Kick-off: FPV racing quadcopter, 5-inch class

A firm that hires out racing drones at indoor halls and on grass fields wants its own fleet. Beginners fly them into gates all day, and staff have minutes between heats to put a craft back in the air. We plan 200 a year. Propellers will break by the dozen, so spares matter.

The firm keeps its own packs, radio receivers, handsets and goggles. We supply the rest, assembled and wired, so that a receiver plugs in without soldering.

What it must fit:
- Six-cell lithium packs, 22.2 V nominal, 220 g, with XT60 connectors, held by the firm's 15 or 16 mm straps.
- Goggles for analogue video at 5.8 GHz.
- Carrying cases with pockets 300 mm square and 80 mm deep. The craft goes in without its pack but with propellers on.

What it must do:
- Give 15 N of static thrust from each rotor.
- Weigh no more than 310 g without the pack.
- Look up at least 35 degrees with its camera, because racers fly nose down, with a few degrees of trim by hand.
- Let staff replace whatever carries a rotor with hand tools, without soldering and without taking out the electronics.
- Right itself with its own motors when it lands on its back. Whatever it then rests on must stand a sideways push of 15 N at its highest point.

Flying is in dry weather, but expect dust, cut grass and hard knocks from every side.

We build it in our own small drone-frame workshop, by hand. The shop stocks no carbon-fibre sheet and no rubber-like printing filament, and we will not add either for this job.

---

I start with the forces. Four rotors at 15 N give 60 N. With about 275 g of craft and 220 g of pack the flying weight is 0.495 × 9.81 = 4.9 N, so full throttle loads everything with 60 / 0.495 = 121 N per kilogram. The pack then drags on its strap with 0.22 × 121 = 27 N. The push that rights the craft, 15 N, is three times its weight.

The case sets the span. A 5-inch propeller sweeps 130 mm. With the motors at the corners of a 138 mm square, neighbouring discs miss each other by 8 mm and the swept outline is 268 mm square.

**Arms that are meant to be thrown away**

One sheet with four arms cut in it would be the simplest frame, but one broken arm would then mean rebuilding the craft. I use four loose arms, clamped between a bottom and a middle plate. Each is held by an outer M3 screw, 27 mm from the centre, and by a fork that straddles one of the screws of the electronics stack. Take out the outer screw, slacken the stack screw, and the arm slides out while the boards stay. The arm's root is cut off aslant to leave the strap its way, so two hands are needed; one shape turned over serves both.

For material I weigh aluminium against phenolic laminate. Aluminium of the same weight would be a strip about 2.6 mm thick and some 40 % stiffer, but a crash leaves it bent, and a bent arm tilts its rotor without anybody noticing. Laminate is straight or broken. The arm is 9 by 5 mm. Where it leaves the plates, 66 mm from the motor, thrust gives 15 × 66 / (9 × 5² / 6) = 26 MPa. At the outer screw hole it is about 45 MPa, even if the plates carry nothing. Phenolic stands roughly 100 MPa, but repeated bursts have to be tested.

Stiffness is poorer. At about 7 GPa the tip rises 15 × 66³ / (3 × 7,000 × 94) = 2.2 mm at full thrust. That stays open, and I come back to it below.

Arms and plates are all flat, so they are drilled and routed from sheet with no tooling. The plates are 2 mm thick.

**Where the pack goes**

On top, the pack would take the whole roof, and the craft would lie on it when upside down. Underneath, the roof is free for a fin to roll over on. The price is that the pack meets the ground first and hangs well below the rotors. A holed cell can burn, so a hard tray must shield the pack under the same strap; the firm's pack must set its outline and drop tests its thickness, and it draws on the 20 g left for mass. The strap runs between the two plates, through a way 16.4 mm wide and 5 mm high, over bevelled edges. Eight countersunk screws keep the underside flush, and a 2 mm rubber pad grips the pack. Notches in the pad let a key reach the stack screws.

**Rotors**

Driving 15 N through a 130 mm disc takes 322 W in theory. At an assumed 63 % that is 510 W, or 0.18 N m at 27,000 rpm. A 2207 motor of 1950 KV gives 4.9 mN m per ampere, so it draws 37 A against a 40 A peak, from a 45 A bridge. No reducer is needed. The propeller sits on the motor's M5 shaft, and its nut clamps against a collar under the bell, so the lower of the two 4 mm bearings takes the 15 N of thrust, and neither takes any of the clamp.

At 30,000 rpm a blade of about 1 g, with its centre of mass 28 mm out, pulls 0.001 × 0.028 × 3,142² ≈ 280 N. A printed blade would carry that badly and never match its neighbours: 0.01 g too much on one already shakes the arm with 3 N. So the propellers are injection moulded in polycarbonate, one mould for each hand. 400 of each a year is few for a mould, but the spares multiply it. The hub is solid, and the blades thin from just under 3 mm at the hub to 1.1 mm, with a 0.5 mm trailing edge, which is as thin as the moulding fills.

**25 mm for everything electrical**

Speed controller and flight controller sit on the standard 20 mm pattern, on silicone grommets. From the middle plate to the top of the stack nuts they take 20.2 mm, so a 20 mm post is too short. At 25 mm there is room for the video transmitter, taped under the top plate. Four turned posts in 7075 aluminium carry that plate, and they carry three prints too: the camera mount slides over the front pair, and the capacitor and antenna holders over the rear pair. That saves screws and brackets.

The prints are PETG, made without tooling. Short lands in their bores are 0.05 mm tight on the posts. Guards cup the arm tips. In each, the heads of two of the four motor screws pass through the guard's floor and clamp the motor straight to the arm, so plastic that creeps cannot loosen it. The camera sits at 45 degrees in a hood whose 15.2 mm bore lets the 13.4 mm lens barrel tilt 5 degrees each way.

**Wires**

Three phase wires run along each arm, where a blade can strike them. A flat three-track board takes their place on the arm's inner half, with plated slots to carry the current through it. The tracks' copper isn't in the model and must be sized for 37 A. The pack gives 4 × 240 / 22.2 = 43 A at rated torque. The XT60's two leads are tied to the capacitor holder, so unplugging does not pull on the solder. The camera lead, video wires and coax have stowed slack, so the mount and the top plate can be lifted before anything is unplugged. A six-way socket at the flight controller's edge is left for the firm's receiver.

**Building and mending**

Press nuts and posts go into the middle plate first. Upside down, the bottom plate joins it on loose stack screws, the arms slide in, and everything is tightened. Guards, motors and arm boards follow. The speed controller comes with its capacitor, holder and lead already fitted; then come the flight controller, antenna, camera, roof and fin, and propellers last.

To change an arm, staff undo four motor screws, take off the guard, peel the arm board off its tape, free the arm and slide in another. They need fresh tape but no iron.

**Against the memo**

- Case: met, 268 mm square in 300 and 71 mm high to the fin's tip in 80.
- Mass: open until the pack's tray, the fuse and the arms' laminate are chosen, as they must share the 20 g left. The parts as drawn add up to roughly 290 g, somewhat over the 275 g I reckoned with; the first craft must be weighed with all three fitted.
- Thrust: to be tested. The motor has 3 A in hand if my 63 % holds. All four together hold 15 N only for a second or two; eased back to 60 A, they give about 15 × (60 / 112)^(2/3) = 10 N each.
- Pack, strap and plug: met for fit, with 16.4 mm for a 16 mm strap. Bursts of 4 × 620 / 22.2 = 112 A exceed the plug's 60 A rating and may last only a second or two. Beginners won't count them and a hot plug can burn, so the flight controller, which reads the current over its harness, must be set to ease the total back to 60 A after two seconds.
- Video and receiver: video met, analogue at 5.8 GHz; for the free socket, the firm must name its receivers' plug and signal.
- Camera: met, 40 to 50 degrees against 35.
- Arm change: met for method; the time is to be tested. A motor change still needs an iron: if the firm counts that too, the leads need plugs.
- Righting itself: to be tested. Beside the fin's window the push bends it to about 17 MPa, but the tip lies behind the foot, so twist comes on top. Together they must stay under PETG's strength across its layers, or the window must be closed.
- Hard knocks: missed until the pack has its tray, the red lead its fuse and the arms a tougher laminate, proved in crashes.
- Dust and cut grass: to be tested; the motors are open, and how often they need cleaning has to be found.
- 200 a year: suits routing, printing and hand assembly.

The weak spot is the arm. A blow at the motor of 35 to 55 N up or down, or 100 N sideways, breaks it, and with some 43 g on its tip it rings near 60 Hz, which will limit how sharply the flight controller can be tuned. Glass-epoxy of the same thickness, stiffer and tougher, must replace the phenolic; it fits, but the four arms gain some 10 g, half of what is left. The PETG guards spread a knock but hardly cushion it. Nothing is sealed, and there is no switch or fuse: pulling the plug is the only way to cut the supply. It sits between the rear propellers, so a cut-off within safe reach has to be worked out. Both boards get insulating lacquer against dust and grass before they go in, with sockets and terminals masked; the four arm boards and all joints get theirs once the wires are soldered. A short after a crash could start a fire, so the red lead needs a fuse that carries 60 A steadily and passes 112 A for two seconds, yet blows on a short; its rating and its place in the lead have to be worked out.

The model that follows has neither tray nor fuse, and its arms are still phenolic; all three hold up its release. The lacquer isn't in it yet either.

design.py (build123d, millimetres) builds the pieces and their assembly, and ends with product, the parts list, where each made piece names the folder of its shop programs. Its other words: bodies: what moves as one, the first standing still; joins: how the copies of a body hold; joints: a tree, each at 0 in the pose drawn; holds_by: the pair that keeps a setting, or hand, or load; flexible: thin and springy; stops: copies that meet at the end of a range; cables: drawn only; order: each copy with the way it comes from, and how far; show: about six seconds of the product at work; in_place: wound, tied or threaded where it sits; yearly: how many are made in a year; spec: the ratings, loads, sizes and flows of such a product; drives: what moves each axis; tools: tool points with their payload; balances: it walks, flies, swims or balances. Part 1 of 2:

FILE: design.py
"""Five-inch FPV racing quadcopter, plug-and-play: no battery, strap or receiver. +X is forward, +Y is left."""
import math

from build123d import *


# ---------------------------------------------------------------- sizes

M3, M3_CORE, M3_CLEAR, M3_PITCH = 3, 2.5, 3.2, 0.5
BUTTON_D, BUTTON_H, BUTTON_KEY = 5.7, 1.65, 2  # ISO 7380 M3
SUNK_HEAD_D, SUNK_HEAD_H, COUNTERSINK_D = 6, 1.7, 6.4  # DIN 7991 M3, flush over the pack
PRINT_PLAY, BORE_PLAY, LEAD_IN = 0.2, 0.3, 0.3
GRIP, GRIP_L, RELIEF_OFFSET = 0.05, 3, 0.5  # the lands in a printed bore: interference, length, and their reliefs' centres

# Frame
MOTOR_XY = 69  # true X, 195 mm diagonal
ARM_REACH = MOTOR_XY * math.sqrt(2)
ARM_W, ARM_T, PLATE_T = 9, 5, 2
STRAP_WAY, STRAP_EDGE = 16.4, 0.5  # the buyer's standard 15 or 16 mm strap passes between the plates, from waist to waist, over bevelled edges
STACK = 20  # standard 20 x 20 stack; its screws are the arms' inner screws too
INNER_SCREW_R, OUTER_SCREW_R = STACK / math.sqrt(2), 27
LOBE_R, LOBE_CORNER, WAIST, INSIDE_R = 31.5, 2.4, 14.5, 1.5
MOTOR_PCD, SHAFT_RELIEF = 16, 6.5  # standard 2207 base: four M3 on a 16 mm circle
# The arm's head about the motor's axis, as (x, y, radius): round on one side, a crash prong on the other
ARM_HEAD = [(-16, -ARM_W / 2, 20), (0.5, -12.3, 9), (12.3, -12.3, 8), (12.3, -2.8, 2), (11, 0, 3), (13, 3, 2), (14.5, 12, 2),
            (4, 12.3, 4), (0.5, 11.2, 3), (-4.5, 13.3, 4), (-12.5, ARM_W / 2, 12)]
FRONT_POST_X, REAR_POST_X, POST_Y = 22.5, -26, 11
POST_D, POST_H = 4.5, 25
POST_THREAD, POST_DRILL, POST_CHAMFER = 8, 10.5, 0.2
POST_EAR = 3.2  # plate round each standoff
STACK_NUT = (5.5, 2.4, 4)  # ISO 10511 M3: flats, hexagon's height, height
PRESS_NUT_HOLE, PRESS_NUT_D, PRESS_NUT_H, PRESS_NUT_SHANK = 4.2, 5.6, 1.5, 1.5  # standard M3 broaching nut for laminates
PRESS_NUT_KNURL, PRESS_NUT_TEETH = 4.28, 16
MIDDLE_WINDOWS = [(18.5, 6, 10), (-21, 8, 12)]  # x, length, width
BOTTOM_NOSE = 17.5
TOP_X = (FRONT_POST_X + REAR_POST_X) / 2
TOP_WAIST, TOP_NOSE, TOP_TAIL = 12.3, 20.6, -28.6
TOP_PORT_D, TOP_PORT_X, TOP_HOLE_D, TOP_HOLE_X = 5, 8.5, 2, 17
TOP_CROSS_R, TOP_CROSS_L, TOP_SLOT_W = 2.7, 3.2, 1.1
TOP_SLOT_X, TOP_SLOT_Y, TOP_SLOT_L, TOP_SLOT_ANGLE = 19, 8.3, 3.4, 25
PAD_T, PAD_L, PAD_W, PAD_R, PAD_NOTCH = 2, 34, 24, 1.2, 3

# Printed parts
GUARD_FLOOR, GUARD_WALL, GUARD_H, GUARD_COLLAR, GUARD_EDGE = 2, 1.8, 7.8, 19, 0.4
GUARD_BEVEL, GUARD_FLUTE_D, GUARD_FLUTES = 0.7, 2, [(14.8, -2.3), (14.1, 0), (3.9, 14.8), (1.8, 14.3), (-0.5, 14.4)]
GUARD_HEAD_HOLE = 6.2
SLEEVE_D = 6.4
FIN_T, FIN_FOOT, FIN_RIM, FIN_BASE, FIN_SHOULDER, FIN_FLARE = 5, 1.8, 2.6, 3.6, 7.5, 8
FIN_HEEL, FIN_SPOTFACE, FIN_POCKET = (11.4, 7.5), 6.6, 4
FIN_BACK = [(11.6, 0), (11.8, 8), (10.8, 20), (4, 32.6)]  # x, height over the top plate
FIN_FRONT = [(6.2, 33), (17.2, 20.4), (21.6, 8), (22.2, 0)]
FIN_WINDOW = [(14, 8.2), (13.8, 15.5), (12.8, 22.6), (16.8, 15.5), (18.6, 8.2)]
CAP_HOLDER_H, CAP_SLEEVE_H = 17.4, 9.6
CAP_COLLAR_D, CAP_COLLAR_L = 12.9, 8.3
CAP_HOLDER_T, LEAD_SLOT_W, LEAD_SLOT_Z, LEAD_SLOT_RISE = 5.2, 3.6, 4.4, 1
TIE_W, TIE_T, TIE_HEAD, TIE_X, TIE_GROOVE = 2.5, 1, (4.7, 5, 3.6), -5.7, 0.4  # standard 2.5 mm cable tie
ANTENNA_HOLDER_H = POST_H - CAP_HOLDER_H
ANTENNA_LEAN, ANTENNA_ROOT, ANTENNA_WEB = 40, (-1.5, 3.2), 2.6  # degrees over level; root from the holder's foot
TUBE_D, TUBE_L, TUBE_TIP_D, TUBE_TIP_L, TUBE_NOTCH = 11.6, 17, 9.6, 2.2, 1.2
TUBE_FLARE_D, TUBE_FLARE_L = 21, 8
ANTENNA_D, ANTENNA_L, ANTENNA_FOOT, TUBE_MOUTH = 7.5, 10.5, 4.7, 5.5  # its foot, up the tube, meets the top plate's tail
ANTENNA_SEAT, ANTENNA_GATE = 6, (10.6, 8.6, 3.5)  # where the tube begins to grip; the way in: length, width, corner

# Camera and its mount
CAMERA_X, CAMERA_LIFT, CAMERA_TILT, CAMERA_TRIM = 28.4, 15.5, 45, 5
CAMERA_W, CAMERA_BACK, CAMERA_FRONT = 14, 6, 2.5  # standard nano camera, 14 mm between its M2 side screws
LENS_D, LENS_L, LENS_NECK_D, LENS_NECK_L, LENS_GLASS_D = 13.4, 9.6, 10, 5.5, 8.6
HOOD_D, HOOD_L, HOOD_BORE, CAMERA_ROOM, MOUNT_ROOF = 18, 10, 15.2, 15.6, 2.2
CHIN = [(-1, -CAMERA_LIFT), (5.8, -9.5), (9.8, -2.6)]  # x, z from the camera's pivot
CHIN_FACET = [(10, -9, -1.2), (5.6, -9, -8.6), (10, -2.6, -9)]  # along the lens, across, up
M2, M2_CLEAR, CAMERA_SCREW_L, CAMERA_THREAD = 2, 2.4, 4, 2.6
M2_HEAD_D, M2_HEAD_H, M2_KEY = 3.8, 2, 1.5  # ISO 4762 M2

# Motor 2207, 12 teeth and 14 magnets; heights from its mounting face
BELL_D, BAND_Z, BAND_H, BAND_WALL = 27.9, 5.6, 9, 0.9
RIM_H, RIM_D, SEAT_Z, SEAT_D, SPOKE_W, SPOKE_T = 1.9, 24, 19.5, 11, 1.2, 1.3
SPOKE_PAIR_Y, SPOKE_PAIR_ANGLE = 2.3, 6
BASE_T, BASE_D, BASE_LOBE_D, BASE_THREAD = 3.2, 15, 5.2, 3.2
TUBE_OD, TUBE_TOP = 10.6, 15
STATOR_D, STATOR_H, STATOR_Z, TEETH, YOKE_D, TOOTH_W, SHOE_T, SLOT_GAP = 22, 7, 6.7, 12, 12.8, 1.7, 0.7, 1.3
COIL_W, COIL_END = 3.3, 1.5
MAGNETS, AIR_GAP, MAGNET_H, MAGNET_ARC = 14, 0.2, 7.4, 20
BEARING_BORE, BEARING_D, BEARING_W, BEARING_RING, BEARING_Z = 4, 9, 4, 5.6, 2.4  # 684ZZ
SHAFT_TOP, SHAFT_BORE, M5 = 32.9, 2.4, 5  # flush with the nut's crown: the full thread runs right through the nylon ring
SHAFT_COLLAR_D, SHAFT_COLLAR_T, SHAFT_COLLAR_TOP, SHAFT_PRESS = 6.6, 0.6, 15.8, 0.02  # under the bell's hub; the seat's interference
KEEPER_D, KEEPER_T, KEEPER_HEAD_H, KEEPER_L = 5.6, 0.5, 1.3, 4
SHRINK_FROM, SHRINK_TO, SHRINK_W, SHRINK_H, SHRINK_WALL = 13.5, 24, 6.8, 3, 0.3

# Propeller 5.1 x 4, three blades
BLADES, HUB_D, HUB_H, HUB_BORE, DRAFT = 3, 13, 7, 5.1, 1  # bore for the standard M5 shaft
ROOT_FILLET = 0.8
BLADE_CAMBER = 0.04
# The outer blade and the trailing edge are as thin as the shop's polycarbonate fills
BLADE_FULLNESS = {0.015: 0.4, 0.06: 0.66, 0.16: 0.9, 0.33: 1, 0.55: 0.92, 0.8: 0.68, 0.92: 0.44, 0.975: 0.2, 1: 0}  # share of the chord: share of the thickness
# radius, leading edge (ahead, height), trailing edge (ahead, height), thickness, trailing edge's land
BLADE_ROWS = [(3.5, 3.8, 4.9, -3.6, 1.8, 3.4, 1.2), (10, 5, 6.7, -4.8, 1, 2.8, 0.7), (17, 6, 7.9, -6.4, 0.7, 2.1, 0.5),
              (25, 6.5, 7.9, -6.7, 1.4, 1.7, 0.5), (35, 6.4, 7.2, -5.4, 2.3, 1.5, 0.5), (45, 5.7, 6.4, -4, 3, 1.3, 0.5),
              (55, 4.5, 5.6, -2.9, 3.4, 1.2, 0.5), (62, 3.4, 5.2, -2.4, 3.7, 1.1, 0.5), (64.8, 1.8, 4.8, -2, 3.9, 1.1, 0.5)]
NUT_FLATS, NUT_FLANGE_D, NUT_FLANGE_T, NUT_HEX_H, NUT_H = 8, 11.6, 1, 4.8, 6.4  # M5 flanged lock nut

# Speed controller and flight controller; parts as (length, width, height)
GROMMET_D, GROMMET_NECK = 5.4, 4
ESC_LIFT, ESC_T, ESC_GROMMET_TOP = 2.4, 1.6, 1.2
ESC_W, ESC_FRONT, ESC_REAR, ESC_TAIL, ESC_TAIL_W = 34, 15.5, -14.5, -20, 19
PHASE_PITCH, PHASE_Y, PHASE_BEAD = 4.5, 15.1, (3.8, 2.3, 1.9)
BATTERY_PAD_X, BATTERY_PAD_Y, BATTERY_BEAD = -17.5, 5.8, (4.5, 5.5, 3.2)
TRANSISTOR, TRANSISTOR_PITCH, TRANSISTOR_ROWS, TRANSISTOR_UNDER_ROW = (3, 3, 1), 3.6, (7.8, 11.4), 13
MOTOR_PROCESSOR, MOTOR_PROCESSOR_GRID, GATE_DRIVER, GATE_DRIVER_GRID = (5, 5, 0.9), (7, 14), (4, 4, 0.9), (20, 6)
SHUNT, SHUNT_X, CHIP_CAP, CHIP_CAP_GRID = (3.2, 6.4, 0.8), -11.5, (1.25, 2, 1.25), (2, 8, 7, 2)
FC_LIFT, FC_T, FC_GROMMET_TOP, FC_W, FC_CORNER = 6.4, 1.2, 1.9, 28, 2.5
PROCESSOR, PROCESSOR_X, GYRO, GYRO_X = (7, 7, 0.9), 1, (3, 2.5, 0.9), -6.5
OVERLAY_CHIP, REGULATOR, REGULATOR_X = (6.4, 9.7, 1.1), (4.5, 4.5, 2), -8
FC_CAP_X, FC_CAP_GRID = -11, (2, 4, 2, 3)
USB_W, USB_H, USB_L, USB_WALL, USB_TONGUE = 9, 3.2, 7, 0.3, (6.7, 0.7)  # standard USB-C
SOCKET_L, SOCKET_H, SOCKET_DEPTH, SOCKET_WALL, PLUG_OUT, PIN_PITCH = 4.3, 2.9, 3, 0.5, 1.2, 1  # standard JST SH
PLUG_GRIP = 0.02
HARNESS_Y, CAMERA_PLUG_Y, RADIO_PORT_X = 2, -4.2, -2.7
VIDEO_PAD_X, VIDEO_PAD_Y, VIDEO_PAD_PITCH, SMALL_BEAD = -3, -7, 2, (1.4, 1.8, 0.8)

# Arm boards, video transmitter, battery lead
STRIP_R, STRIP_L, STRIP_T, STRIP_CORNER = 46.3, 27.5, 1.2, 0.5
STRIP_PITCH, STRIP_PAD_X = 2.8, 11
STRIP_SLOT_L, STRIP_SLOT_W = 3.2, 1.5  # plated slots under the solder carry the 40 A
STRIP_BACKING, STRIP_TAPE = 0.4, 0.4
VTX_X, VTX_L, VTX_W, VTX_T, VTX_SHIELD, VTX_TAPE, VTX_RIM = 2, 15, 13, 0.8, 1.3, 0.5, 1
UFL_D, UFL_H, UFL_INSET, UFL_TAIL = 2, 1.2, 2, 3  # standard U.FL
PHASE_WIRE, BATTERY_WIRE, SIGNAL_WIRE, VIDEO_WIRE, CAP_WIRE, COAX = 1.8, 3.5, 0.6, 1, 1.3, 1.1
CAP_D, CAP_L, CAP_X, CAP_LIFT, CAP_LEADS = 10, 20, -24, 10.2, 5  # x of its lead end
CAP_LEG_D, CAP_LEG_L = 0.6, 1.5  # its legs are cut short
CAP_WAIST_AT, CAP_WAIST_R, CAP_WAIST_DEPTH = 2, 1, 0.5  # the can's rolled groove, from its lead end
XT_W, XT_H, XT_BEVEL, XT_PITCH, XT_PIN_D, XT_WALL, XT_MOUTH = 15.5, 8, 1.8, 7.2, 3.5, 0.8, 8  # standard XT60
XT_L, XT_CUP, XT_COVER_L, XT_GROOVE_PITCH = 14.5, 4, 12, 3
XT_AT, XT_DROOP = (-67.3, 0, 11.3), 9

# Levels: without its pack the craft stands on its pad, with the motor screws' heads just clear of the floor
BOTTOM_Z = PAD_T
ARM_Z = BOTTOM_Z + PLATE_T
GUARD_Z = ARM_Z - GUARD_FLOOR
MOTOR_Z = ARM_Z + ARM_T
DECK_Z = MOTOR_Z + PLATE_T
TOP_Z = DECK_Z + POST_H
ROOF_Z = TOP_Z + PLATE_T
ESC_Z = DECK_Z + PRESS_NUT_H + ESC_LIFT
FC_Z = ESC_Z + ESC_T + ESC_GROMMET_TOP + FC_LIFT
STRIP_Z = MOTOR_Z + STRIP_TAPE + STRIP_BACKING
VTX_Z = TOP_Z - VTX_TAPE - VTX_SHIELD - VTX_T
CAP_Z = DECK_Z + CAP_LIFT
UFL_AT = (UFL_INSET - VTX_L / 2, UFL_INSET - VTX_W / 2)

# name, bearing of the arm, sense (1 anticlockwise from above), bearing of a blade, bearing of a pair of spokes
ROTORS = [("rear right", 225, -1, 45, -14), ("front right", 315, 1, 10, -42), ("front left", 45, -1, 106, 30), ("rear left", 135, 1, 69, 13)]
POSTS = [(x, side * POST_Y) for x in (FRONT_POST_X, REAR_POST_X) for side in (-1, 1)]
UP = (Align.CENTER, Align.CENTER, Align.MIN)
DOWN = (Align.CENTER, Align.CENTER, Align.MAX)
UNDERSIDE = Plane.XY.rotated((180, 0, 0))


# ---------------------------------------------------------------- outlines

def polar(radius, degrees):
    return radius * math.cos(math.radians(degrees)), radius * math.sin(math.radians(degrees))


def rounded(corners):
    """A polygon of (x, y, radius) corners."""
    with BuildSketch() as outline:
        Polygon(*[corner[:2] for corner in corners], align=None)
        for x, y, radius in corners:
            if radius:
                fillet(outline.vertices().sort_by_distance((x, y, 0))[0], radius)
    return outline.sketch


def both_sides(half):
    return half + [(x, -y, radius) for x, y, radius in reversed(half) if y]


def arm_outline():
    """About the motor's axis. The root points to -X; it is cut off aslant, along the strap's way, and forks round a stack screw."""
    half, slot = ARM_W / 2, M3_CLEAR / 2
    slant = lambda y, radius: (STRAP_WAY / math.sqrt(2) - y - ARM_REACH, y, radius)
    fork = INNER_SCREW_R - ARM_REACH + slot
    root = [slant(half, 1), slant(slot, 1), (fork, slot, 1.5), (fork, -slot, 1.5), slant(-slot, 0.3), slant(-half, 1.5)]
    return rounded([*root, *ARM_HEAD])


def lobe(bearing):
    """The corners of a plate's lobe over one arm, anticlockwise."""
    return [(*tuple(Vector(LOBE_R, side * ARM_W / 2).rotate(Axis.Z, bearing))[:2], LOBE_CORNER) for side in (-1, 1)]


LOBE_SHIFT = ARM_W / math.sqrt(2)  # a lobe's edge lies this far from the diagonal, along X or Y
WAIST_CORNERS = [*lobe(45), (WAIST - LOBE_SHIFT, WAIST, 3), (LOBE_SHIFT - WAIST, WAIST, 3), *lobe(135)]


def arm_screws(radius):
    return [polar(radius, bearing) for _, bearing, *_ in ROTORS]


def motor_screws():
    return [polar(MOTOR_PCD / 2, 45 + 90 * k) for k in range(4)]


# ---------------------------------------------------------------- carbon parts

def hole_rims(plate, *diameters):
    return plate.edges().filter_by(lambda edge: edge.is_closed and round(2 * edge.radius, 2) in diameters)


def make_arm():
    """With the stack screw slackened and the outer screw out, a broken arm slides out and the stack stays. Turned over, it serves the other hand."""
    with BuildPart() as arm:
        extrude(arm_outline(), amount=ARM_T)
        with Locations(*motor_screws(), (OUTER_SCREW_R - ARM_REACH, 0)):
            Hole(M3_CLEAR / 2)
        chamfer(hole_rims(arm, M3_CLEAR), LEAD_IN)
        Hole(SHAFT_RELIEF / 2)
    return arm.part


def make_bottom_plate():
    nose = (BOTTOM_NOSE, BOTTOM_NOSE - LOBE_SHIFT, 3)
    with BuildPart() as plate:
        extrude(rounded(both_sides([nose, *WAIST_CORNERS, (-nose[0], *nose[1:])])), amount=PLATE_T)
        chamfer(plate.edges().group_by(Axis.Z)[-1], STRAP_EDGE)
        with Locations(UNDERSIDE), Locations(*arm_screws(INNER_SCREW_R), *arm_screws(OUTER_SCREW_R)):
            CounterSinkHole(M3_CLEAR / 2, COUNTERSINK_D / 2, counter_sink_angle=90)
    return plate.part


def make_middle_plate():
    ear_y = POST_Y + POST_EAR
    nose = [(FRONT_POST_X + POST_EAR, ear_y - 1, 2.5), (ear_y + 1 + LOBE_SHIFT, ear_y + 1, INSIDE_R)]
    tail = [(-ear_y - 1 - LOBE_SHIFT, ear_y + 1, INSIDE_R), (REAR_POST_X - POST_EAR, ear_y - 0.5, 3)]
    with BuildPart() as plate:
        extrude(rounded(both_sides(nose + WAIST_CORNERS + tail)), amount=PLATE_T)
        with Locations(*arm_screws(INNER_SCREW_R), *arm_screws(OUTER_SCREW_R)):
            Hole(PRESS_NUT_HOLE / 2)
        with Locations(*POSTS):
            Hole(M3_CLEAR / 2)
        chamfer(hole_rims(plate, M3_CLEAR, PRESS_NUT_HOLE).group_by(Axis.Z)[0], LEAD_IN)
        with BuildSketch():
            for x, length, width in MIDDLE_WINDOWS:
                with Locations((x, 0)):
                    RectangleRounded(length, width, 2)
        extrude(amount=PLATE_T, mode=Mode.SUBTRACT)
    return plate.part


def top_nose():
    """The front edge of top plate and fin, drawn back round the lens."""
    front = FRONT_POST_X + POST_EAR
    return [(TOP_NOSE, 0, 8), (front, POST_Y - POST_EAR, 3), (front, POST_Y + POST_EAR, 3)]


def make_top_plate():
    rear = REAR_POST_X - POST_EAR
    tail = [(rear, POST_Y + POST_EAR, 3), (rear, POST_Y - POST_EAR, 3), (TOP_TAIL, POST_Y / 2, 3)]
    with BuildPart() as plate:
        extrude(rounded(both_sides([*top_nose(), (TOP_X, TOP_WAIST, 200), *tail])), amount=PLATE_T)
        with Locations(*POSTS):
            Hole(M3_CLEAR / 2)
        chamfer(hole_rims(plate, M3_CLEAR).group_by(Axis.Z)[-1], LEAD_IN)
        with Locations((TOP_X, 0)):
            with GridLocations(2 * TOP_PORT_X, 0, 2, 1):
                Hole(TOP_PORT_D / 2)
            with GridLocations(2 * TOP_HOLE_X, 0, 2, 1):
                Hole(TOP_HOLE_D / 2)
            with GridLocations(STACK, STACK, 2, 2):
                Hole(TOP_HOLE_D / 2)
        with BuildSketch():
            with Locations((TOP_X, 0)):
                with PolarLocations(TOP_CROSS_R, 4, 45):
                    SlotOverall(TOP_CROSS_L, TOP_SLOT_W)
                for end in (-1, 1):
                    for side in (-1, 1):
                        with Locations((end * TOP_SLOT_X, side * TOP_SLOT_Y)):
                            SlotOverall(TOP_SLOT_L, TOP_SLOT_W, rotation=end * side * TOP_SLOT_ANGLE)
        extrude(amount=PLATE_T, mode=Mode.SUBTRACT)
    return plate.part


def make_standoff():
    with BuildPart() as post:
        Cylinder(POST_D / 2, POST_H, align=UP)
        chamfer(post.edges().filter_by(GeomType.CIRCLE), POST_CHAMFER)
        point = M3_CORE / 2 / math.tan(math.radians(59))
        for end, way in ((0, 1), (POST_H, -1)):
            bore = [(0, 0), (M3 / 2, 0), (M3 / 2, POST_THREAD), (M3_CORE / 2, POST_THREAD), (M3_CORE / 2, POST_DRILL), (0, POST_DRILL + point)]
            with BuildSketch(Plane.XZ):
                Polygon(*[(r, end + way * z) for r, z in bore[::way]], align=None)
            revolve(axis=Axis.Z, mode=Mode.SUBTRACT)
    return post.part


def make_battery_pad():
    """Four notches let a key reach the stack screws."""
    edge, floor = PAD_W / 2, (STACK - PAD_NOTCH) / 2
    half = [(x, y, PAD_R) for x, y in [(PAD_L / 2, edge), (floor + PAD_NOTCH, edge), (floor + PAD_NOTCH, floor), (floor, floor), (floor, edge)]]
    with BuildPart() as pad:
        extrude(rounded(both_sides(half + [(-x, y, r) for x, y, r in reversed(half)])), amount=PAD_T)
    return pad.part


# ---------------------------------------------------------------- printed parts

def make_motor_guard(sense=1):
    """Cups the arm's head from below; the prong lies on +Y for sense 1.
    Two screws hold it; the heads of the other two pass through its floor and clamp the motor straight to the arm."""
    head = arm_outline()
    with BuildPart() as guard:
        with BuildSketch():
            offset(head, PRINT_PLAY + GUARD_WALL)
            split(bisect_by=Plane.YZ.offset(-GUARD_COLLAR))
        extrude(amount=GUARD_H)
        chamfer(guard.edges().group_by(Axis.Z)[0], GUARD_EDGE)
        chamfer(guard.edges().group_by(Axis.Z)[-1], GUARD_BEVEL)
        with BuildSketch(Plane.XY.offset(GUARD_FLOOR)):
            offset(head, PRINT_PLAY)
        extrude(amount=GUARD_H, mode=Mode.SUBTRACT)
        rim = guard.edges().group_by(Axis.Z)[-1]
        chamfer([edge for edge in rim if head.distance_to((edge @ 0.5) - Vector(0, 0, GUARD_H)) < 2 * PRINT_PLAY], LEAD_IN)
        with Locations(*GUARD_FLUTES):
            Hole(GUARD_FLUTE_D / 2)
        with Locations(*motor_screws()[::2]):
            Hole((M3_CLEAR + PRINT_PLAY) / 2)
        with Locations(*motor_screws()[1::2]):
            Hole(GUARD_HEAD_HOLE / 2)
        Hole(SHAFT_RELIEF / 2)
        if sense < 0:
            mirror(about=Plane.XZ, mode=Mode.REPLACE)
    return guard.part


def make_mirrored_motor_guard():
    return make_motor_guard(-1)


def make_fin():
    heel_x, heel_y = FIN_HEEL
    edge = POST_Y + POST_EAR
    plan = rounded(both_sides([*top_nose(), (heel_x + 3, TOP_WAIST + 0.5, 1), (heel_x, heel_y, 2)]))
    with BuildPart() as fin:
        with BuildSketch(Plane.YZ):  # the base sweeps up into the blade
            with BuildLine():
                Polyline((0, FIN_FLARE), (0, 0), (edge + 1, 0), (edge + 1, FIN_RIM), (FIN_SHOULDER, FIN_BASE))
                sweep_up = Spline((FIN_SHOULDER, FIN_BASE), (FIN_T / 2, FIN_FLARE), tangents=[(-1, 0.4), (-0.2, 1)])
                Line(sweep_up @ 1, (0, FIN_FLARE))
            make_face()
            mirror(about=Plane.YZ)
        extrude(amount=FRONT_POST_X + 2 * POST_EAR)
        extrude(plan, amount=FIN_FLARE, mode=Mode.INTERSECT)
        with BuildSketch(Plane.XZ):
            with BuildLine():
                Spline(*FIN_BACK)
                Line(FIN_BACK[-1], FIN_FRONT[0])
                Spline(*FIN_FRONT)
                Line(FIN_FRONT[-1], FIN_BACK[0])
            make_face()
            with BuildLine():
                ThreePointArc(*FIN_WINDOW[:3])
                ThreePointArc(*FIN_WINDOW[2:])
                Line(FIN_WINDOW[-1], FIN_WINDOW[0])
            make_face(mode=Mode.SUBTRACT)
        extrude(amount=FIN_T / 2, both=True)
        with BuildSketch(Plane.XY.offset(FIN_FOOT)):  # pockets for the screws' heads
            with Locations(*[(x - FIN_POCKET / 2, y) for x, y in POSTS[:2]]):
                SlotCenterToCenter(FIN_POCKET, FIN_SPOTFACE)
        extrude(amount=FIN_FLARE, mode=Mode.SUBTRACT)
        with Locations(*POSTS[:2]):
            Hole((M3_CLEAR + PRINT_PLAY) / 2)
    return fin.part


def gripping_bore(diameter, height):
    """The room for a round part that is pushed in from z = 0. At each end three short lands grip it, and the wall gives over the reliefs between them."""
    plain, relief, lands = (diameter + BORE_PLAY) / 2, (diameter + PRINT_PLAY) / 2, (diameter - GRIP) / 2
    with BuildPart() as bore:
        with BuildSketch():
            Circle(lands)
            with PolarLocations(RELIEF_OFFSET, 3):
                Circle(relief - RELIEF_OFFSET)
        extrude(amount=height)
        Cone(relief + LEAD_IN, lands - LEAD_IN, 4 * LEAD_IN, align=UP)
        with Locations((0, 0, GRIP_L)):
            Cylinder(plain, height - 2 * GRIP_L, align=UP)
        with Locations((0, 0, height - GRIP_L)):
            Cone(plain, lands - LEAD_IN, 4 * LEAD_IN, align=UP)
    return bore.part


def lens_plane():
    """In the mount: Z along the lens, X to the left, Y up and back, origin at the camera's pivot."""
    ahead, up = polar(1, CAMERA_TILT)
    return Plane((0, 0, 0), x_dir=(0, 1, 0), z_dir=(ahead, 0, up))


def make_camera_mount():
    """About the camera's pivot. Two sleeves are pushed over the front standoffs; a hood rings the lens."""
    lens, post_x, foot = lens_plane(), FRONT_POST_X - CAMERA_X, -CAMERA_LIFT
    side_view = lambda along, up: tuple(lens.from_local_coords((0, up, along)))[::2]
    brow = side_view(HOOD_L, 0)
    with BuildPart() as mount:
        with BuildSketch(Plane.XZ):
            Polygon((post_x, foot), *CHIN, side_view(HOOD_L, -HOOD_D / 2 - 0.2), brow, (brow[0] - (foot + POST_H - brow[1]), foot + POST_H),
                    (post_x, foot + POST_H), align=None)
        extrude(amount=HOOD_D / 2, both=True)
        for side in (-1, 1):  # facets take the chin's corners off
            a, b, c = [lens.from_local_coords((side * across, up, along)) for along, across, up in CHIN_FACET]
            split(bisect_by=Plane(a, z_dir=(b - a).cross(c - a) * -side), keep=Keep.TOP)
        with BuildSketch(lens):
            Circle(HOOD_D / 2 - 0.1)
        extrude(amount=HOOD_L)
        with Locations((post_x, 0, foot)):
            with GridLocations(0, 2 * POST_Y, 1, 2):
                Cylinder(SLEEVE_D / 2, POST_H, align=UP)
                add(gripping_bore(POST_D, POST_H), mode=Mode.SUBTRACT)
        with BuildSketch(lens.offset(CAMERA_FRONT + 1)):  # room for the camera, open to the rear
            Rectangle(CAMERA_W + PRINT_PLAY, CAMERA_ROOM)
        extrude(amount=-POST_H, mode=Mode.SUBTRACT)
        with Locations((post_x, 0, foot + POST_H - MOUNT_ROOF)):
            Box(2 * MOUNT_ROOF, CAMERA_W + PRINT_PLAY, POST_H / 2, align=DOWN, mode=Mode.SUBTRACT)  # a level bridge carries the roof
        with BuildSketch(lens.offset(CAMERA_FRONT + 1)):
            Circle(HOOD_BORE / 2)
        extrude(amount=HOOD_L, mode=Mode.SUBTRACT)
        with BuildSketch(Plane.XZ):
            Circle(M2_CLEAR / 2)
        extrude(amount=HOOD_D, both=True, mode=Mode.SUBTRACT)
    return mount.part


def make_capacitor_holder():
    """A wall on the middle plate, between the rear standoffs, with a collar that carries the capacitor past its middle.
    The battery leads, already soldered, enter their slots from below; a cable tie in the collar's groove takes the pull on them."""
    back, sleeve_z = Plane.YZ.offset(-SLEEVE_D / 2), CAP_HOLDER_H - CAP_SLEEVE_H
    with BuildPart() as holder:
        with BuildSketch(back):
            Rectangle(2 * POST_Y - POST_D - BORE_PLAY, CAP_HOLDER_H, align=UP[1:])
            with Locations((0, sleeve_z)):
                Rectangle(2 * POST_Y, CAP_SLEEVE_H, align=UP[1:])
        extrude(amount=CAP_HOLDER_T)
        with Locations((0, 0, sleeve_z)):
            with GridLocations(0, 2 * POST_Y, 1, 2):
                Cylinder(SLEEVE_D / 2, CAP_SLEEVE_H, align=UP)
                add(gripping_bore(POST_D, CAP_SLEEVE_H), mode=Mode.SUBTRACT)
        with Locations(back), Locations((0, CAP_LIFT)):
            Cylinder(CAP_COLLAR_D / 2, CAP_COLLAR_L, align=DOWN)
        with BuildSketch(Plane.YZ.offset(TIE_X)), Locations((0, CAP_LIFT)):
            Circle(CAP_COLLAR_D / 2 + 1)
            Circle(CAP_COLLAR_D / 2 - TIE_GROOVE, mode=Mode.SUBTRACT)
        extrude(amount=(TIE_W + PRINT_PLAY) / 2, both=True, mode=Mode.SUBTRACT)
        with Locations(back.offset(CAP_HOLDER_T)), Locations((0, CAP_LIFT)):
            CounterSinkHole((CAP_D + BORE_PLAY) / 2, (CAP_D + BORE_PLAY) / 2 + LEAD_IN, counter_sink_angle=90)
        for side in (-1, 1):  # the slots' roofs rise toward the speed controller
            for plane, top in ((back, LEAD_SLOT_Z), (back.offset(CAP_HOLDER_T), LEAD_SLOT_Z + LEAD_SLOT_RISE)):
                with BuildSketch(plane), Locations((side * BATTERY_PAD_Y, 0)):
                    SlotCenterToCenter(2 * top, LEAD_SLOT_W, rotation=90)
            loft(mode=Mode.SUBTRACT)
    return holder.part


def antenna_plane():
    """In the antenna holder: Z up the leaning tube."""
    back, up = polar(1, ANTENNA_LEAN)
    return Plane((ANTENNA_ROOT[0], 0, ANTENNA_ROOT[1]), x_dir=(0, 1, 0), z_dir=(-back, 0, up))


def make_antenna_holder():
    """The antenna is pushed in from the front, up to the lip at the tube's mouth; three lands grip it, and the top plate's tail shuts it in."""
    tube, clear = antenna_plane(), TOP_TAIL - REAR_POST_X - PRINT_PLAY
    with BuildPart() as holder:
        with BuildSketch(tube.offset(-TUBE_D / 2)):  # the root spreads toward the sleeves
            Ellipse(TUBE_FLARE_D / 2, TUBE_D / 2)
        with BuildSketch(tube.offset(TUBE_FLARE_L)):
            Circle(TUBE_D / 2)
        loft()
        with Locations(tube.offset(TUBE_FLARE_L)):
            Cylinder(TUBE_D / 2, TUBE_L - TUBE_FLARE_L - TUBE_TIP_L, align=UP)
        with Locations(tube.offset(TUBE_L - TUBE_TIP_L)):
            Cone(TUBE_D / 2, TUBE_TIP_D / 2, TUBE_TIP_L, align=UP)
        split(bisect_by=Plane.XY)
        with BuildSketch(Plane.XZ):  # trimmed to the web's face, and to pass under the top plate
            Polygon((-1, -1), (TUBE_L, -1), (TUBE_L, TUBE_L), (clear - 0.3, TUBE_L), (clear - 0.3, ANTENNA_HOLDER_H), (-1, ANTENNA_HOLDER_H), align=None)
        extrude(amount=TUBE_D, both=True, mode=Mode.SUBTRACT)
        with BuildSketch():
            with Locations((-ANTENNA_WEB / 2, 0)):
                Rectangle(ANTENNA_WEB, 2 * POST_Y)
            with GridLocations(0, 2 * POST_Y, 1, 2):
                Circle(SLEEVE_D / 2)
        extrude(amount=ANTENNA_HOLDER_H)
        with GridLocations(0, 2 * POST_Y, 1, 2):
            add(gripping_bore(POST_D, ANTENNA_HOLDER_H), mode=Mode.SUBTRACT)
        with Locations(tube.offset(ANTENNA_SEAT)):
            add(gripping_bore(ANTENNA_D, ANTENNA_FOOT + ANTENNA_L - ANTENNA_SEAT), rotation=(0, 0, 90), mode=Mode.SUBTRACT)
            Cylinder((ANTENNA_D + BORE_PLAY) / 2 + LEAD_IN, 2 * TUBE_L, align=DOWN, mode=Mode.SUBTRACT)
        with BuildSketch():  # the web is open over and under the bore
            RectangleRounded(*ANTENNA_GATE)
        extrude(amount=ANTENNA_HOLDER_H, mode=Mode.SUBTRACT)
        with Locations(tube.offset(TUBE_L)):
            Cylinder(TUBE_MOUTH / 2, TUBE_TIP_L, align=DOWN, mode=Mode.SUBTRACT)
            for turn in (0, 60, 120):
                Box(TUBE_D, TUBE_NOTCH, 2 * TUBE_NOTCH, rotation=(0, 0, turn + 30), mode=Mode.SUBTRACT)
    return holder.part


# ---------------------------------------------------------------- propellers

def blade_line(row, share):
    """A point of a section's mean line; share runs from 0 at the leading edge to 1 at the trailing edge."""
    radius, lead_y, lead_z, trail_y, trail_z, *_ = row
    camber = 4 * BLADE_CAMBER * (lead_y - trail_y) * share * (1 - share)
    return Vector(radius, lead_y + share * (trail_y - lead_y), lead_z + share * (trail_z - lead_z) + camber)


def blade_section(row):
    """A cambered aerofoil: one curve from the trailing edge over the back, round the nose and along the face."""
    thickness, land = row[-2:]
    half = lambda share: Vector(0, 0, (thickness * BLADE_FULLNESS[share] + land * share * (1 - BLADE_FULLNESS[share])) / 2)
    back, face = ([blade_line(row, share) + side * half(share) for share in BLADE_FULLNESS] for side in (1, -1))
    steps = [-math.sqrt(share) for share in reversed(BLADE_FULLNESS)] + [0] + [math.sqrt(share) for share in BLADE_FULLNESS]
    outline = Edge.make_spline([*reversed(back), blade_line(row, 0), *face], parameters=steps)
    return Face(Wire([outline, Edge.make_line(face[-1], back[-1])]))


def make_propeller(sense):
    """Turns anticlockwise from above for sense 1. The hub is solid: it carries each blade's pull of about 285 N, and the nut's clamp."""
    height = HUB_H + 2 * ROOT_FILLET
    with BuildPart() as blade:  # on its share of the hub; the root's blend runs out on the hub's top face
        Cone(HUB_D / 2, HUB_D / 2 - height * math.tan(math.radians(DRAFT / 2)), height, arc_size=360 / BLADES,
             rotation=(0, 0, -180 / BLADES), align=(Align.NONE, Align.NONE, Align.MIN))
        loft([blade_section(row) for row in BLADE_ROWS])
        fillet(blade.edges().filter_by(lambda edge: edge.geom_type == GeomType.BSPLINE and (edge @ 0.5).X < HUB_D), ROOT_FILLET)
        with Locations((0, 0, HUB_H)):
            Cylinder(HUB_D / 2 + ROOT_FILLET, HUB_H, align=UP, mode=Mode.SUBTRACT)
    with BuildPart() as propeller:
        with PolarLocations(0, BLADES):
            add(blade.part)
        with Locations(UNDERSIDE):
            CounterSinkHole(HUB_BORE / 2, HUB_BORE / 2 + LEAD_IN, counter_sink_angle=90)
        if sense < 0:
            mirror(about=Plane.XZ, mode=Mode.REPLACE)
    return propeller.part


def make_anticlockwise_propeller():
    return make_propeller(1)


def make_clockwise_propeller():
    return make_propeller(-1)


# ---------------------------------------------------------------- the motor, a bought unit

def make_ring(outside, inside, height, z=0):
    with BuildPart() as ring:
        with BuildSketch(Plane.XY.offset(z)):
            Circle(outside / 2)
            Circle(inside / 2, mode=Mode.SUBTRACT)
        extrude(amount=height)
    return ring.part


def make_motor_base():
    """The leads leave toward -X."""
    with BuildPart() as base:
        with BuildSketch() as foot:
            Circle(BASE_D / 2)
            for turn in (45, 135):
                SlotCenterToCenter(MOTOR_PCD, BASE_LOBE_D, rotation=turn)
            fillet([v for v in foot.vertices() if abs(math.hypot(v.X, v.Y) - BASE_D / 2) < 0.01 and abs(v.Y) > 1], 1)
        extrude(amount=BASE_T)
        chamfer(base.edges().group_by(Axis.Z)[-1], 0.5)
        Cylinder(YOKE_D / 2 - 0.3, STATOR_Z, align=UP)  # the stator's shoulder
        Cylinder(TUBE_OD / 2, TUBE_TOP, align=UP)
        Hole(BEARING_D / 2 - 0.7)  # leaves the shoulder between the bearings
        Cylinder(BEARING_D / 2, BEARING_Z + BEARING_W, align=UP, mode=Mode.SUBTRACT)
        with Locations((0, 0, TUBE_TOP)):
            Cylinder(BEARING_D / 2, BEARING_W, align=DOWN, mode=Mode.SUBTRACT)
        with Locations(*motor_screws()):
            Cylinder(M3 / 2, BASE_THREAD, align=UP, mode=Mode.SUBTRACT)
    return base.part


def make_stator_core():
    with BuildPart() as core:
        with BuildSketch(Plane.XY.offset(STATOR_Z)):
            Circle(STATOR_D / 2)
            Circle(STATOR_D / 2 - SHOE_T, mode=Mode.SUBTRACT)
            with PolarLocations(STATOR_D / 2, TEETH, 180 / TEETH):
                Rectangle(4 * SHOE_T, SLOT_GAP, mode=Mode.SUBTRACT)
            with PolarLocations((STATOR_D - SHOE_T) / 4, TEETH):
                Rectangle((STATOR_D - SHOE_T) / 2, TOOTH_W)
            Circle(YOKE_D / 2)
            Circle(TUBE_OD / 2, mode=Mode.SUBTRACT)
        extrude(amount=STATOR_H)
    return core.part


def make_stator_winding():
    """Twelve coils, linked underneath."""
    inner, outer = YOKE_D / 2 + 0.1, STATOR_D / 2 - SHOE_T - 0.2
    with BuildPart() as coil:
        with BuildSketch(Plane.YZ.offset(inner)):
            with Locations((0, STATOR_Z + STATOR_H / 2)):
                SlotOverall(STATOR_H + 2 * COIL_END, COIL_W, rotation=90)
                Rectangle(TOOTH_W, STATOR_H, mode=Mode.SUBTRACT)
        extrude(amount=outer - inner)
    with BuildPart() as winding:
        with PolarLocations(0, TEETH):
            add(coil.part)
        add(make_ring(2 * inner + 3, 2 * inner + 1, 1, STATOR_Z - COIL_END - 0.5))
    return winding.part


def make_motor_bell():
    """Rim, hub and nine spokes: three pairs, and a single one between each two."""
    rim_z, bore = BAND_Z + BAND_H, BELL_D / 2 - BAND_WALL
    spigot_z, rim_top, hub_r = STATOR_Z + (STATOR_H + MAGNET_H) / 2, rim_z + RIM_H, SEAT_D / 2
    with BuildPart() as bell:
        with BuildSketch(Plane.XZ):
            Polygon((hub_r - 1, SEAT_Z - 1 - 2 * SPOKE_T), (RIM_D / 2 + 0.5, rim_top - SPOKE_T), (RIM_D / 2 + 0.5, rim_top - 0.1), (hub_r - 1, SEAT_Z - 0.6), align=None)
        revolve(axis=Axis.Z)
        with BuildSketch():
            for turn in (0, 120, 240):
                with Locations(Rot(0, 0, turn)):
                    for side in (-1, 1):
                        with Locations((RIM_D / 3, side * SPOKE_PAIR_Y)):
                            Rectangle(RIM_D / 2, SPOKE_W, rotation=-side * SPOKE_PAIR_ANGLE)
                    with Locations((-RIM_D / 3, 0)):
                        Rectangle(RIM_D / 2, SPOKE_W)
            Circle(hub_r)
        extrude(amount=SEAT_Z, mode=Mode.INTERSECT)
        with BuildSketch(Plane.XZ):
            Polygon((RIM_D / 2, spigot_z), (bore, spigot_z), (bore, rim_z), (BELL_D / 2, rim_z), (BELL_D / 2, rim_z + 0.7),
                    (bore - 0.1, rim_top), (RIM_D / 2, rim_top), align=None)
            Polygon((M5 / 2, SHAFT_COLLAR_TOP), (hub_r + 0.1, SHAFT_COLLAR_TOP), (hub_r + 0.1, SEAT_Z), (M5 / 2, SEAT_Z), align=None)
        revolve(axis=Axis.Z)
    return bell.part


def make_magnet():
    with BuildPart() as magnet:
        with BuildSketch(Plane.XZ):
            with Locations((STATOR_D / 2 + AIR_GAP, STATOR_Z + STATOR_H / 2)):
                Rectangle((BELL_D - STATOR_D) / 2 - BAND_WALL - AIR_GAP, MAGNET_H, align=(Align.MIN, Align.CENTER))
        revolve(axis=Axis.Z, revolution_arc=MAGNET_ARC)
    return magnet.part


def make_motor_shaft():
    """Pressed into the bell from inside. The propeller nut pulls its collar against the hub, so the bearings carry none of the clamp."""
    with BuildPart() as shaft:
        with Locations((0, 0, TUBE_TOP)):
            Cylinder(BEARING_BORE / 2, TUBE_TOP - BEARING_Z, align=DOWN)
            Cylinder(BEARING_RING / 2, SHAFT_COLLAR_TOP - TUBE_TOP, align=UP)  # stands on the upper bearing's inner ring
        with Locations((0, 0, SHAFT_COLLAR_TOP)):
            Cylinder(SHAFT_COLLAR_D / 2, SHAFT_COLLAR_T, align=DOWN)
            Cylinder((M5 + SHAFT_PRESS) / 2, SEAT_Z - SHAFT_COLLAR_TOP, align=UP)
        with Locations((0, 0, SEAT_Z)):
            Cylinder(M5 / 2, SHAFT_TOP - SEAT_Z, align=UP)
        chamfer(shaft.edges().group_by(Axis.Z)[-1], LEAD_IN)
        Hole(SHAFT_BORE / 2, SHAFT_TOP)
        Cylinder(M3 / 2, BEARING_Z + KEEPER_L, align=UP, mode=Mode.SUBTRACT)
    return shaft.part


def make_shaft_screw():
    with BuildPart() as screw:
        with Locations((0, 0, BEARING_Z - KEEPER_T)):
            Cylinder(KEEPER_D / 2, KEEPER_HEAD_H, align=DOWN)
            Cylinder(M3 / 2, KEEPER_L, align=UP)
        with BuildSketch(Plane.XY.offset(BEARING_Z - KEEPER_T - KEEPER_HEAD_H)):
            RegularPolygon(BUTTON_KEY / 2, 6, major_radius=False)
        extrude(amount=1, mode=Mode.SUBTRACT)
    return screw.part


def make_shrink_sleeve():
    """Round the three leads where they leave the motor."""
    with BuildPart() as sleeve:
        with BuildSketch(Plane.YZ.offset(-SHRINK_TO)):
            with Locations((0, SHRINK_H / 2)):
                SlotOverall(SHRINK_W, SHRINK_H)
                SlotOverall(SHRINK_W - 2 * SHRINK_WALL, SHRINK_H - 2 * SHRINK_WALL, mode=Mode.SUBTRACT)
        extrude(amount=SHRINK_TO - SHRINK_FROM)
    return sleeve.part


# ---------------------------------------------------------------- fasteners

def make_button_screw(length):
    with BuildPart() as screw:
        with BuildSketch(Plane.XZ):
            with BuildLine():
                Polyline((1.3, BUTTON_H), (0, BUTTON_H), (0, -length), (M3 / 2 - 0.35, -length), (M3 / 2, 0.35 - length), (M3 / 2, 0), (BUTTON_D / 2, 0), (BUTTON_D / 2, 0.25))
                RadiusArc((BUTTON_D / 2, 0.25), (1.3, BUTTON_H), -3)
            make_face()
        revolve(axis=Axis.Z)
        with BuildSketch(Plane.XY.offset(BUTTON_H)):
            RegularPolygon(BUTTON_KEY / 2, 6, major_radius=False)
        extrude(amount=-1.1, mode=Mode.SUBTRACT)
    return screw.part


def make_countersunk_screw(length):
    """The head's face is at z = 0."""
    rim = SUNK_HEAD_H - (SUNK_HEAD_D - M3) / 2
    with BuildPart() as screw:
        with BuildSketch(Plane.XZ):
            Polygon((0, 0), (0, -length), (M3 / 2 - 0.35, -length), (M3 / 2, 0.35 - length), (M3 / 2, -SUNK_HEAD_H), (SUNK_HEAD_D / 2, -rim), (SUNK_HEAD_D / 2, 0), align=None)
        revolve(axis=Axis.Z)
        with BuildSketch():
            RegularPolygon(BUTTON_KEY / 2, 6, major_radius=False)
        extrude(amount=-1.1, mode=Mode.SUBTRACT)
    return screw.part


def make_camera_screw():
    with BuildPart() as screw:
        Cylinder(M2_HEAD_D / 2, M2_HEAD_H, align=UP)
        Cylinder(M2 / 2, CAMERA_SCREW_L, align=DOWN)
        chamfer(screw.edges().group_by(Axis.Z)[-1] + screw.edges().group_by(Axis.Z)[0], 0.2)
        with BuildSketch(Plane.XY.offset(M2_HEAD_H)):
            RegularPolygon(M2_KEY / 2, 6, major_radius=False)
        extrude(amount=-1.1, mode=Mode.SUBTRACT)
    return screw.part


def make_press_nut():
    with BuildPart() as nut:
        Cylinder(PRESS_NUT_D / 2, PRESS_NUT_H, align=UP)
        with BuildSketch():
            Circle(PRESS_NUT_KNURL / 2)
            with PolarLocations(PRESS_NUT_KNURL / 2, PRESS_NUT_TEETH):
                RegularPolygon(0.2, 4, mode=Mode.SUBTRACT)
        extrude(amount=-PRESS_NUT_SHANK)
        chamfer(nut.edges().group_by(Axis.Z)[-1], 0.2)
        Hole(M3 / 2)
    return nut.part


def make_lock_nut(thread, flats, hex_h, height, flange_d=0):
    """A nut with a nylon insert under a rolled crown."""
    with BuildPart() as nut:
        with BuildSketch():
            RegularPolygon(flats / 2, 6, major_radius=False)
        extrude(amount=hex_h)
        Cone(flats / 2 + 1.7 * hex_h, flats / 2 - 0.1, hex_h, align=UP, mode=Mode.INTERSECT)
        Cylinder(flats / 2 - 0.15, height, align=UP)
        fillet(nut.edges().group_by(Axis.Z)[-1], flats / 10)
        if flange_d:
            Cylinder(flange_d / 2, NUT_FLANGE_T, align=UP)
            with Locations((0, 0, NUT_FLANGE_T)):
                Cone(flange_d / 2, flats / 2 - 0.2, 0.8, align=UP)
        with Locations((0, 0, height)):
            CounterBoreHole(thread / 2, thread * 0.58, 0.4)
    return nut.part


def make_grommet(below, board, above):
    with BuildPart() as grommet:
        Cylinder(GROMMET_D / 2, below + board + above, align=UP)
        fillet(grommet.edges().filter_by(GeomType.CIRCLE), 0.4)
        add(make_ring(GROMMET_D + 1, GROMMET_NECK, board, below), mode=Mode.SUBTRACT)
        Hole(M3 / 2)
    return grommet.part


# ---------------------------------------------------------------- electrics

def make_block(length, width, height):
    with BuildPart() as block:
        Box(length, width, height, align=UP)
    return block.part


def make_arm_board():
    with BuildPart() as board:
        with BuildSketch():
            RectangleRounded(STRIP_L, ARM_W, STRIP_CORNER)
            with GridLocations(2 * STRIP_PAD_X, STRIP_PITCH, 2, 3):
                SlotOverall(STRIP_SLOT_L, STRIP_SLOT_W, mode=Mode.SUBTRACT)
        extrude(amount=STRIP_T)
    return board.part


def make_solder_bead(length, width, height):
    with BuildPart() as bead:
        Box(length, width, height, align=UP)
        fillet(bead.edges().filter_by(Axis.Z) + bead.edges().group_by(Axis.Z)[-1], min(0.42 * length, 0.42 * width, 0.8 * height))
    return bead.part


def make_solder_joint():
    """The bead on an arm board's pad, and the solder that fills the slot under it."""
    with BuildPart() as joint:
        add(make_solder_bead(*PHASE_BEAD))
        with BuildSketch():
            SlotOverall(STRIP_SLOT_L, STRIP_SLOT_W)
        extrude(amount=-STRIP_T)
    return joint.part


def make_speed_controller():
    half = [(ESC_FRONT, ESC_W / 2, 1.5), (ESC_REAR, ESC_W / 2, 1.5), (ESC_REAR, ESC_TAIL_W / 2, 1), (ESC_TAIL, ESC_TAIL_W / 2, 1)]
    with BuildPart() as board:
        extrude(rounded(both_sides(half)), amount=ESC_T)
        with GridLocations(STACK, STACK, 2, 2):
            Hole(GROMMET_NECK / 2)
    return board.part


def make_flight_controller():
    with BuildPart() as board:
        with BuildSketch():
            RectangleRounded(FC_W, FC_W, FC_CORNER)
        extrude(amount=FC_T)
        with GridLocations(STACK, STACK, 2, 2):
            Hole(GROMMET_NECK / 2)
    return board.part


def make_usb_socket():
    """Its mouth is at the origin and faces +X."""
    with BuildPart() as socket:
        with BuildSketch(Plane.YZ), Locations((0, USB_H / 2)):
            SlotOverall(USB_W, USB_H)
        extrude(amount=-USB_L)
        with BuildSketch(Plane.YZ), Locations((0, USB_H / 2)):
            SlotOverall(USB_W - 2 * USB_WALL, USB_H - 2 * USB_WALL)
            Rectangle(*USB_TONGUE, mode=Mode.SUBTRACT)
        extrude(amount=1 - USB_L, mode=Mode.SUBTRACT)
    return socket.part


def plug_section(ways, grip=0):
    """The rib on top keys it."""
    with BuildSketch(Plane.YZ) as section:
        with Locations((0, SOCKET_H / 2)):
            Rectangle(ways * PIN_PITCH + 1 + grip, SOCKET_H - 2 * SOCKET_WALL)
            with Locations((0, 0.3)):
                Rectangle(1, SOCKET_H - 2 * SOCKET_WALL - 0.2)
    return section.sketch

def make_socket(ways):
    """Its mouth is at the origin and faces +X."""
    with BuildPart() as socket:
        Box(SOCKET_L, ways * PIN_PITCH + 1 + 2 * SOCKET_WALL, SOCKET_H, align=(Align.MAX, Align.CENTER, Align.MIN))
        extrude(plug_section(ways), amount=-SOCKET_DEPTH, mode=Mode.SUBTRACT)
    return socket.part


def make_plug(ways):
    with BuildPart() as plug:
        extrude(plug_section(ways, 2 * PLUG_GRIP), amount=-SOCKET_DEPTH)
        with Locations((0, 0, SOCKET_H / 2)):
            Box(PLUG_OUT, ways * PIN_PITCH + 1.8, SOCKET_H - 0.6, align=(Align.MIN, Align.CENTER, Align.CENTER))
    return plug.part


def make_video_transmitter():
    """Board, screening can on top, and the U.FL socket underneath."""
    with BuildPart() as transmitter:
        Box(VTX_L, VTX_W, VTX_T, align=UP)
        with Locations((0, 0, VTX_T)):
            Box(VTX_L - 2 * VTX_RIM, VTX_W - 2 * VTX_RIM, VTX_SHIELD, align=UP)
        with Locations(UFL_AT):
            Cylinder(UFL_D / 2, UFL_H, align=DOWN)
    return transmitter.part


def make_coax_plug():
    """The cable leaves toward -X."""
    with BuildPart() as plug:
        Cylinder(UFL_D / 2 + 0.4, UFL_H + 0.7, align=DOWN)
        with Locations((-UFL_TAIL / 2, 0, -UFL_H)):
            Box(UFL_TAIL, COAX + 0.2, COAX + 0.2)
        Cylinder((UFL_D - PLUG_GRIP) / 2, UFL_H, align=DOWN, mode=Mode.SUBTRACT)
    return plug.part


def make_antenna():
    with BuildPart() as antenna:
        Cylinder(ANTENNA_D / 2, ANTENNA_L, align=UP)
        fillet(antenna.edges().group_by(Axis.Z)[-1], 1.2)
        chamfer(antenna.edges().group_by(Axis.Z)[0], 0.1)
    return antenna.part


def make_camera():
    """Z runs along the lens from the side screws' axis, X."""
    with BuildPart() as case:
        with BuildSketch(Plane.XY.offset(-CAMERA_BACK)):
            RectangleRounded(CAMERA_W, CAMERA_W, 1.5)
        extrude(amount=CAMERA_BACK + CAMERA_FRONT)
        Cylinder(LENS_NECK_D / 2, LENS_NECK_L, align=UP)
        with BuildSketch(Plane.XZ):  # the lens barrel, with a stepped bezel
            Polygon((0, LENS_NECK_L), (LENS_D / 2 - 0.6, LENS_NECK_L), (LENS_D / 2, LENS_NECK_L + 0.6), (LENS_D / 2, LENS_L - 0.4), (LENS_D / 2 - 0.4, LENS_L),
                    (LENS_D / 2 - 1.3, LENS_L), (LENS_D / 2 - 1.5, LENS_L - 0.5), (LENS_GLASS_D / 2, LENS_L - 0.7), (LENS_GLASS_D / 2, LENS_L - 1.6), (0, LENS_L - 1.6), align=None)
        revolve(axis=Axis.Z)
        for side in (-1, 1):
            with BuildSketch(Plane.YZ.offset(side * CAMERA_W / 2)):
                Circle(M2 / 2)
            extrude(amount=-side * CAMERA_THREAD, mode=Mode.SUBTRACT)
    return case.part


def make_lens():
    with BuildPart() as glass:
        with BuildSketch(Plane.XZ):
            with BuildLine():
                Polyline((0, LENS_L), (0, LENS_L - 1.6), (LENS_GLASS_D / 2, LENS_L - 1.6), (LENS_GLASS_D / 2, LENS_L - 1))
                TangentArc((0, LENS_L), (LENS_GLASS_D / 2, LENS_L - 1), tangent=(1, 0))
            make_face()
        revolve(axis=Axis.Z)
    return glass.part


def make_capacitor():
    """The can lies behind x = 0."""
    with BuildPart() as can:
        with BuildSketch(Plane.YZ):
            Circle(CAP_D / 2)
        extrude(amount=-CAP_L)
        fillet(can.edges().filter_by(GeomType.CIRCLE), 0.6)
        with Locations(Plane.YZ.offset(-CAP_WAIST_AT)):
            Torus(CAP_D / 2 - CAP_WAIST_DEPTH + CAP_WAIST_R, CAP_WAIST_R, mode=Mode.SUBTRACT)
        with Locations(Plane.YZ.offset(-CAP_L)):
            for turn in (0, 90):  # the vent's scores
                Box(CAP_D - 3, 0.4, 0.4, rotation=(0, 0, turn), mode=Mode.SUBTRACT)
        with BuildSketch(Plane.YZ), GridLocations(CAP_LEADS, 0, 2, 1):
            Circle(CAP_LEG_D / 2)
        extrude(amount=CAP_LEG_L)
    return can.part


def make_lead_tie():
    """Drawn tight round the capacitor's collar and the two battery leads; the head lies on the left flank."""
    collar_r, lead_r, drop = CAP_COLLAR_D / 2 - TIE_GROOVE, BATTERY_WIRE / 2, CAP_LIFT - LEAD_SLOT_Z
    flank = math.degrees(math.acos((collar_r - lead_r) / math.hypot(BATTERY_PAD_Y, drop)) - math.atan2(drop, BATTERY_PAD_Y))
    floor = drop + lead_r
    corner = (collar_r + floor * math.sin(math.radians(flank))) / math.cos(math.radians(flank))
    loop = rounded(both_sides([(-floor, corner, lead_r), (collar_r / math.sin(math.radians(flank)), 0, collar_r)]))
    with BuildPart() as tie:
        with BuildSketch(Plane((0, 0, 0), x_dir=(0, 0, 1), z_dir=(-1, 0, 0))):
            offset(loop, TIE_T)
            add(loop, mode=Mode.SUBTRACT)
        extrude(amount=TIE_W / 2, both=True)
        with Locations(Rot(flank - 90, 0, 0) * Pos(0, TIE_HEAD[1] / 2, collar_r + TIE_GROOVE)):
            Box(*TIE_HEAD, align=UP)
    return tie.part


def xt60_section(grow=0):
    """Across X; the bevelled side is minus."""
    y, z, bevel = XT_W / 2 + grow, XT_H / 2 + grow, XT_BEVEL
    return Plane.YZ * rounded([(y, -z, 0.6), (y, z, 0.6), (bevel - y, z, 0.6), (-y, z - bevel, 0.6), (-y, bevel - z, 0.6), (bevel - y, -z, 0.6)])


def make_xt60_housing():
    """The mouth faces -X; the cover's joint is at x = 0."""
    with BuildPart() as housing:
        extrude(xt60_section(), amount=XT_L, dir=(-1, 0, 0))
        extrude(xt60_section(0.4), amount=1.2, dir=(-1, 0, 0))
        extrude(Pos(-XT_L, 0, 0) * xt60_section(-XT_WALL), amount=XT_MOUTH, dir=(1, 0, 0), mode=Mode.SUBTRACT)
        with BuildSketch(Plane.YZ):
            with GridLocations(XT_PITCH, 0, 2, 1):
                Circle(XT_PIN_D / 2)
        extrude(amount=-XT_L, mode=Mode.SUBTRACT)
    return housing.part


def make_xt60_pin():
    with BuildPart() as pin:
        with BuildSketch(Plane.YZ.offset(1 - XT_L)):
            Circle(XT_PIN_D / 2)
        extrude(amount=XT_L - 1 + XT_CUP)
        fillet(pin.edges().group_by(Axis.X)[0], 1)
        with Locations((-XT_L, 0, 0)):
            Box(1.5 * XT_MOUTH, 0.4, XT_H, mode=Mode.SUBTRACT)  # the slit that makes it spring
    return pin.part


def make_xt60_cover():
    with BuildPart() as cover:
        with BuildSketch(Plane.YZ):
            RectangleRounded(XT_W, XT_H, 2)
        with BuildSketch(Plane.YZ.offset(XT_COVER_L)):
            RectangleRounded(XT_W - 1.5, XT_H - 0.8, 3)
        loft()
        with BuildSketch(Plane.XZ):  # grip grooves
            with Locations((XT_COVER_L / 2, 0)):
                with GridLocations(XT_GROOVE_PITCH, XT_H + 1.2, 3, 2):
                    Circle(1.2)
        extrude(amount=XT_W, both=True, mode=Mode.SUBTRACT)
        with BuildSketch(Plane.YZ):
            with GridLocations(XT_PITCH, 0, 2, 1):
                Circle(BATTERY_WIRE / 2 + 0.5)
        extrude(amount=XT_COVER_L, mode=Mode.SUBTRACT)
    return cover.part


# ---------------------------------------------------------------- places

FLIP = Rot(180, 0, 0)
ARMS = [Rot(0, 0, bearing) for _, bearing, *_ in ROTORS]
SENSES = [sense for _, _, sense, *_ in ROTORS]
MOTORS = [arm * Pos(ARM_REACH, 0, MOTOR_Z) for arm in ARMS]
GUARDS = [arm * Pos(ARM_REACH, 0, GUARD_Z) for arm in ARMS]
BELLS = [Pos(*polar(ARM_REACH, bearing), MOTOR_Z) * Rot(0, 0, spokes) for _, bearing, _, _, spokes in ROTORS]
HUBS = [Pos(*polar(ARM_REACH, bearing), MOTOR_Z + SEAT_Z) * Rot(0, 0, blade) for _, bearing, _, blade, _ in ROTORS]
BEARING_LEVELS = (BEARING_Z, TUBE_TOP - BEARING_W)
STRIPS = [arm * Pos(STRIP_R, 0, STRIP_Z) for arm in ARMS]
STRIP_PADS = [(end * STRIP_PAD_X, k * STRIP_PITCH) for end in (-1, 1) for k in (-1, 0, 1)]
PIVOT = Pos(CAMERA_X, 0, DECK_Z + CAMERA_LIFT)
CAMERA = PIVOT * lens_plane().location
CAMERA_SIDES = [CAMERA * Rot(0, side * 90, 0) * Pos(0, 0, HOOD_D / 2) for side in (-1, 1)]
CAMERA_PORT = CAMERA * Pos(CAMERA_PLUG_Y, 1, -CAMERA_BACK) * Rot(0, 0, -90) * FLIP
CAP_HOLDER = Pos(REAR_POST_X, 0, DECK_Z)
CAPACITOR = Pos(CAP_X, 0, CAP_Z)
ANTENNA_HOLDER = CAP_HOLDER * Pos(0, 0, CAP_HOLDER_H)
ANTENNA = ANTENNA_HOLDER * antenna_plane().offset(ANTENNA_FOOT).location
XT60 = Pos(*XT_AT) * Rot(0, -XT_DROOP, 0)
ESC_TOP, ESC_UNDER = Pos(0, 0, ESC_Z + ESC_T), Pos(0, 0, ESC_Z) * FLIP
FC_TOP, FC_UNDER = Pos(0, 0, FC_Z + FC_T), Pos(0, 0, FC_Z) * FLIP
TRANSISTORS = [face * place for face, row in [*[(ESC_TOP, y) for y in TRANSISTOR_ROWS], (ESC_UNDER, TRANSISTOR_UNDER_ROW)]
               for place in GridLocations(TRANSISTOR_PITCH, 2 * row, 4, 2)]
ESC_PORT = ESC_TOP * Pos(FC_W / 2, HARNESS_Y)
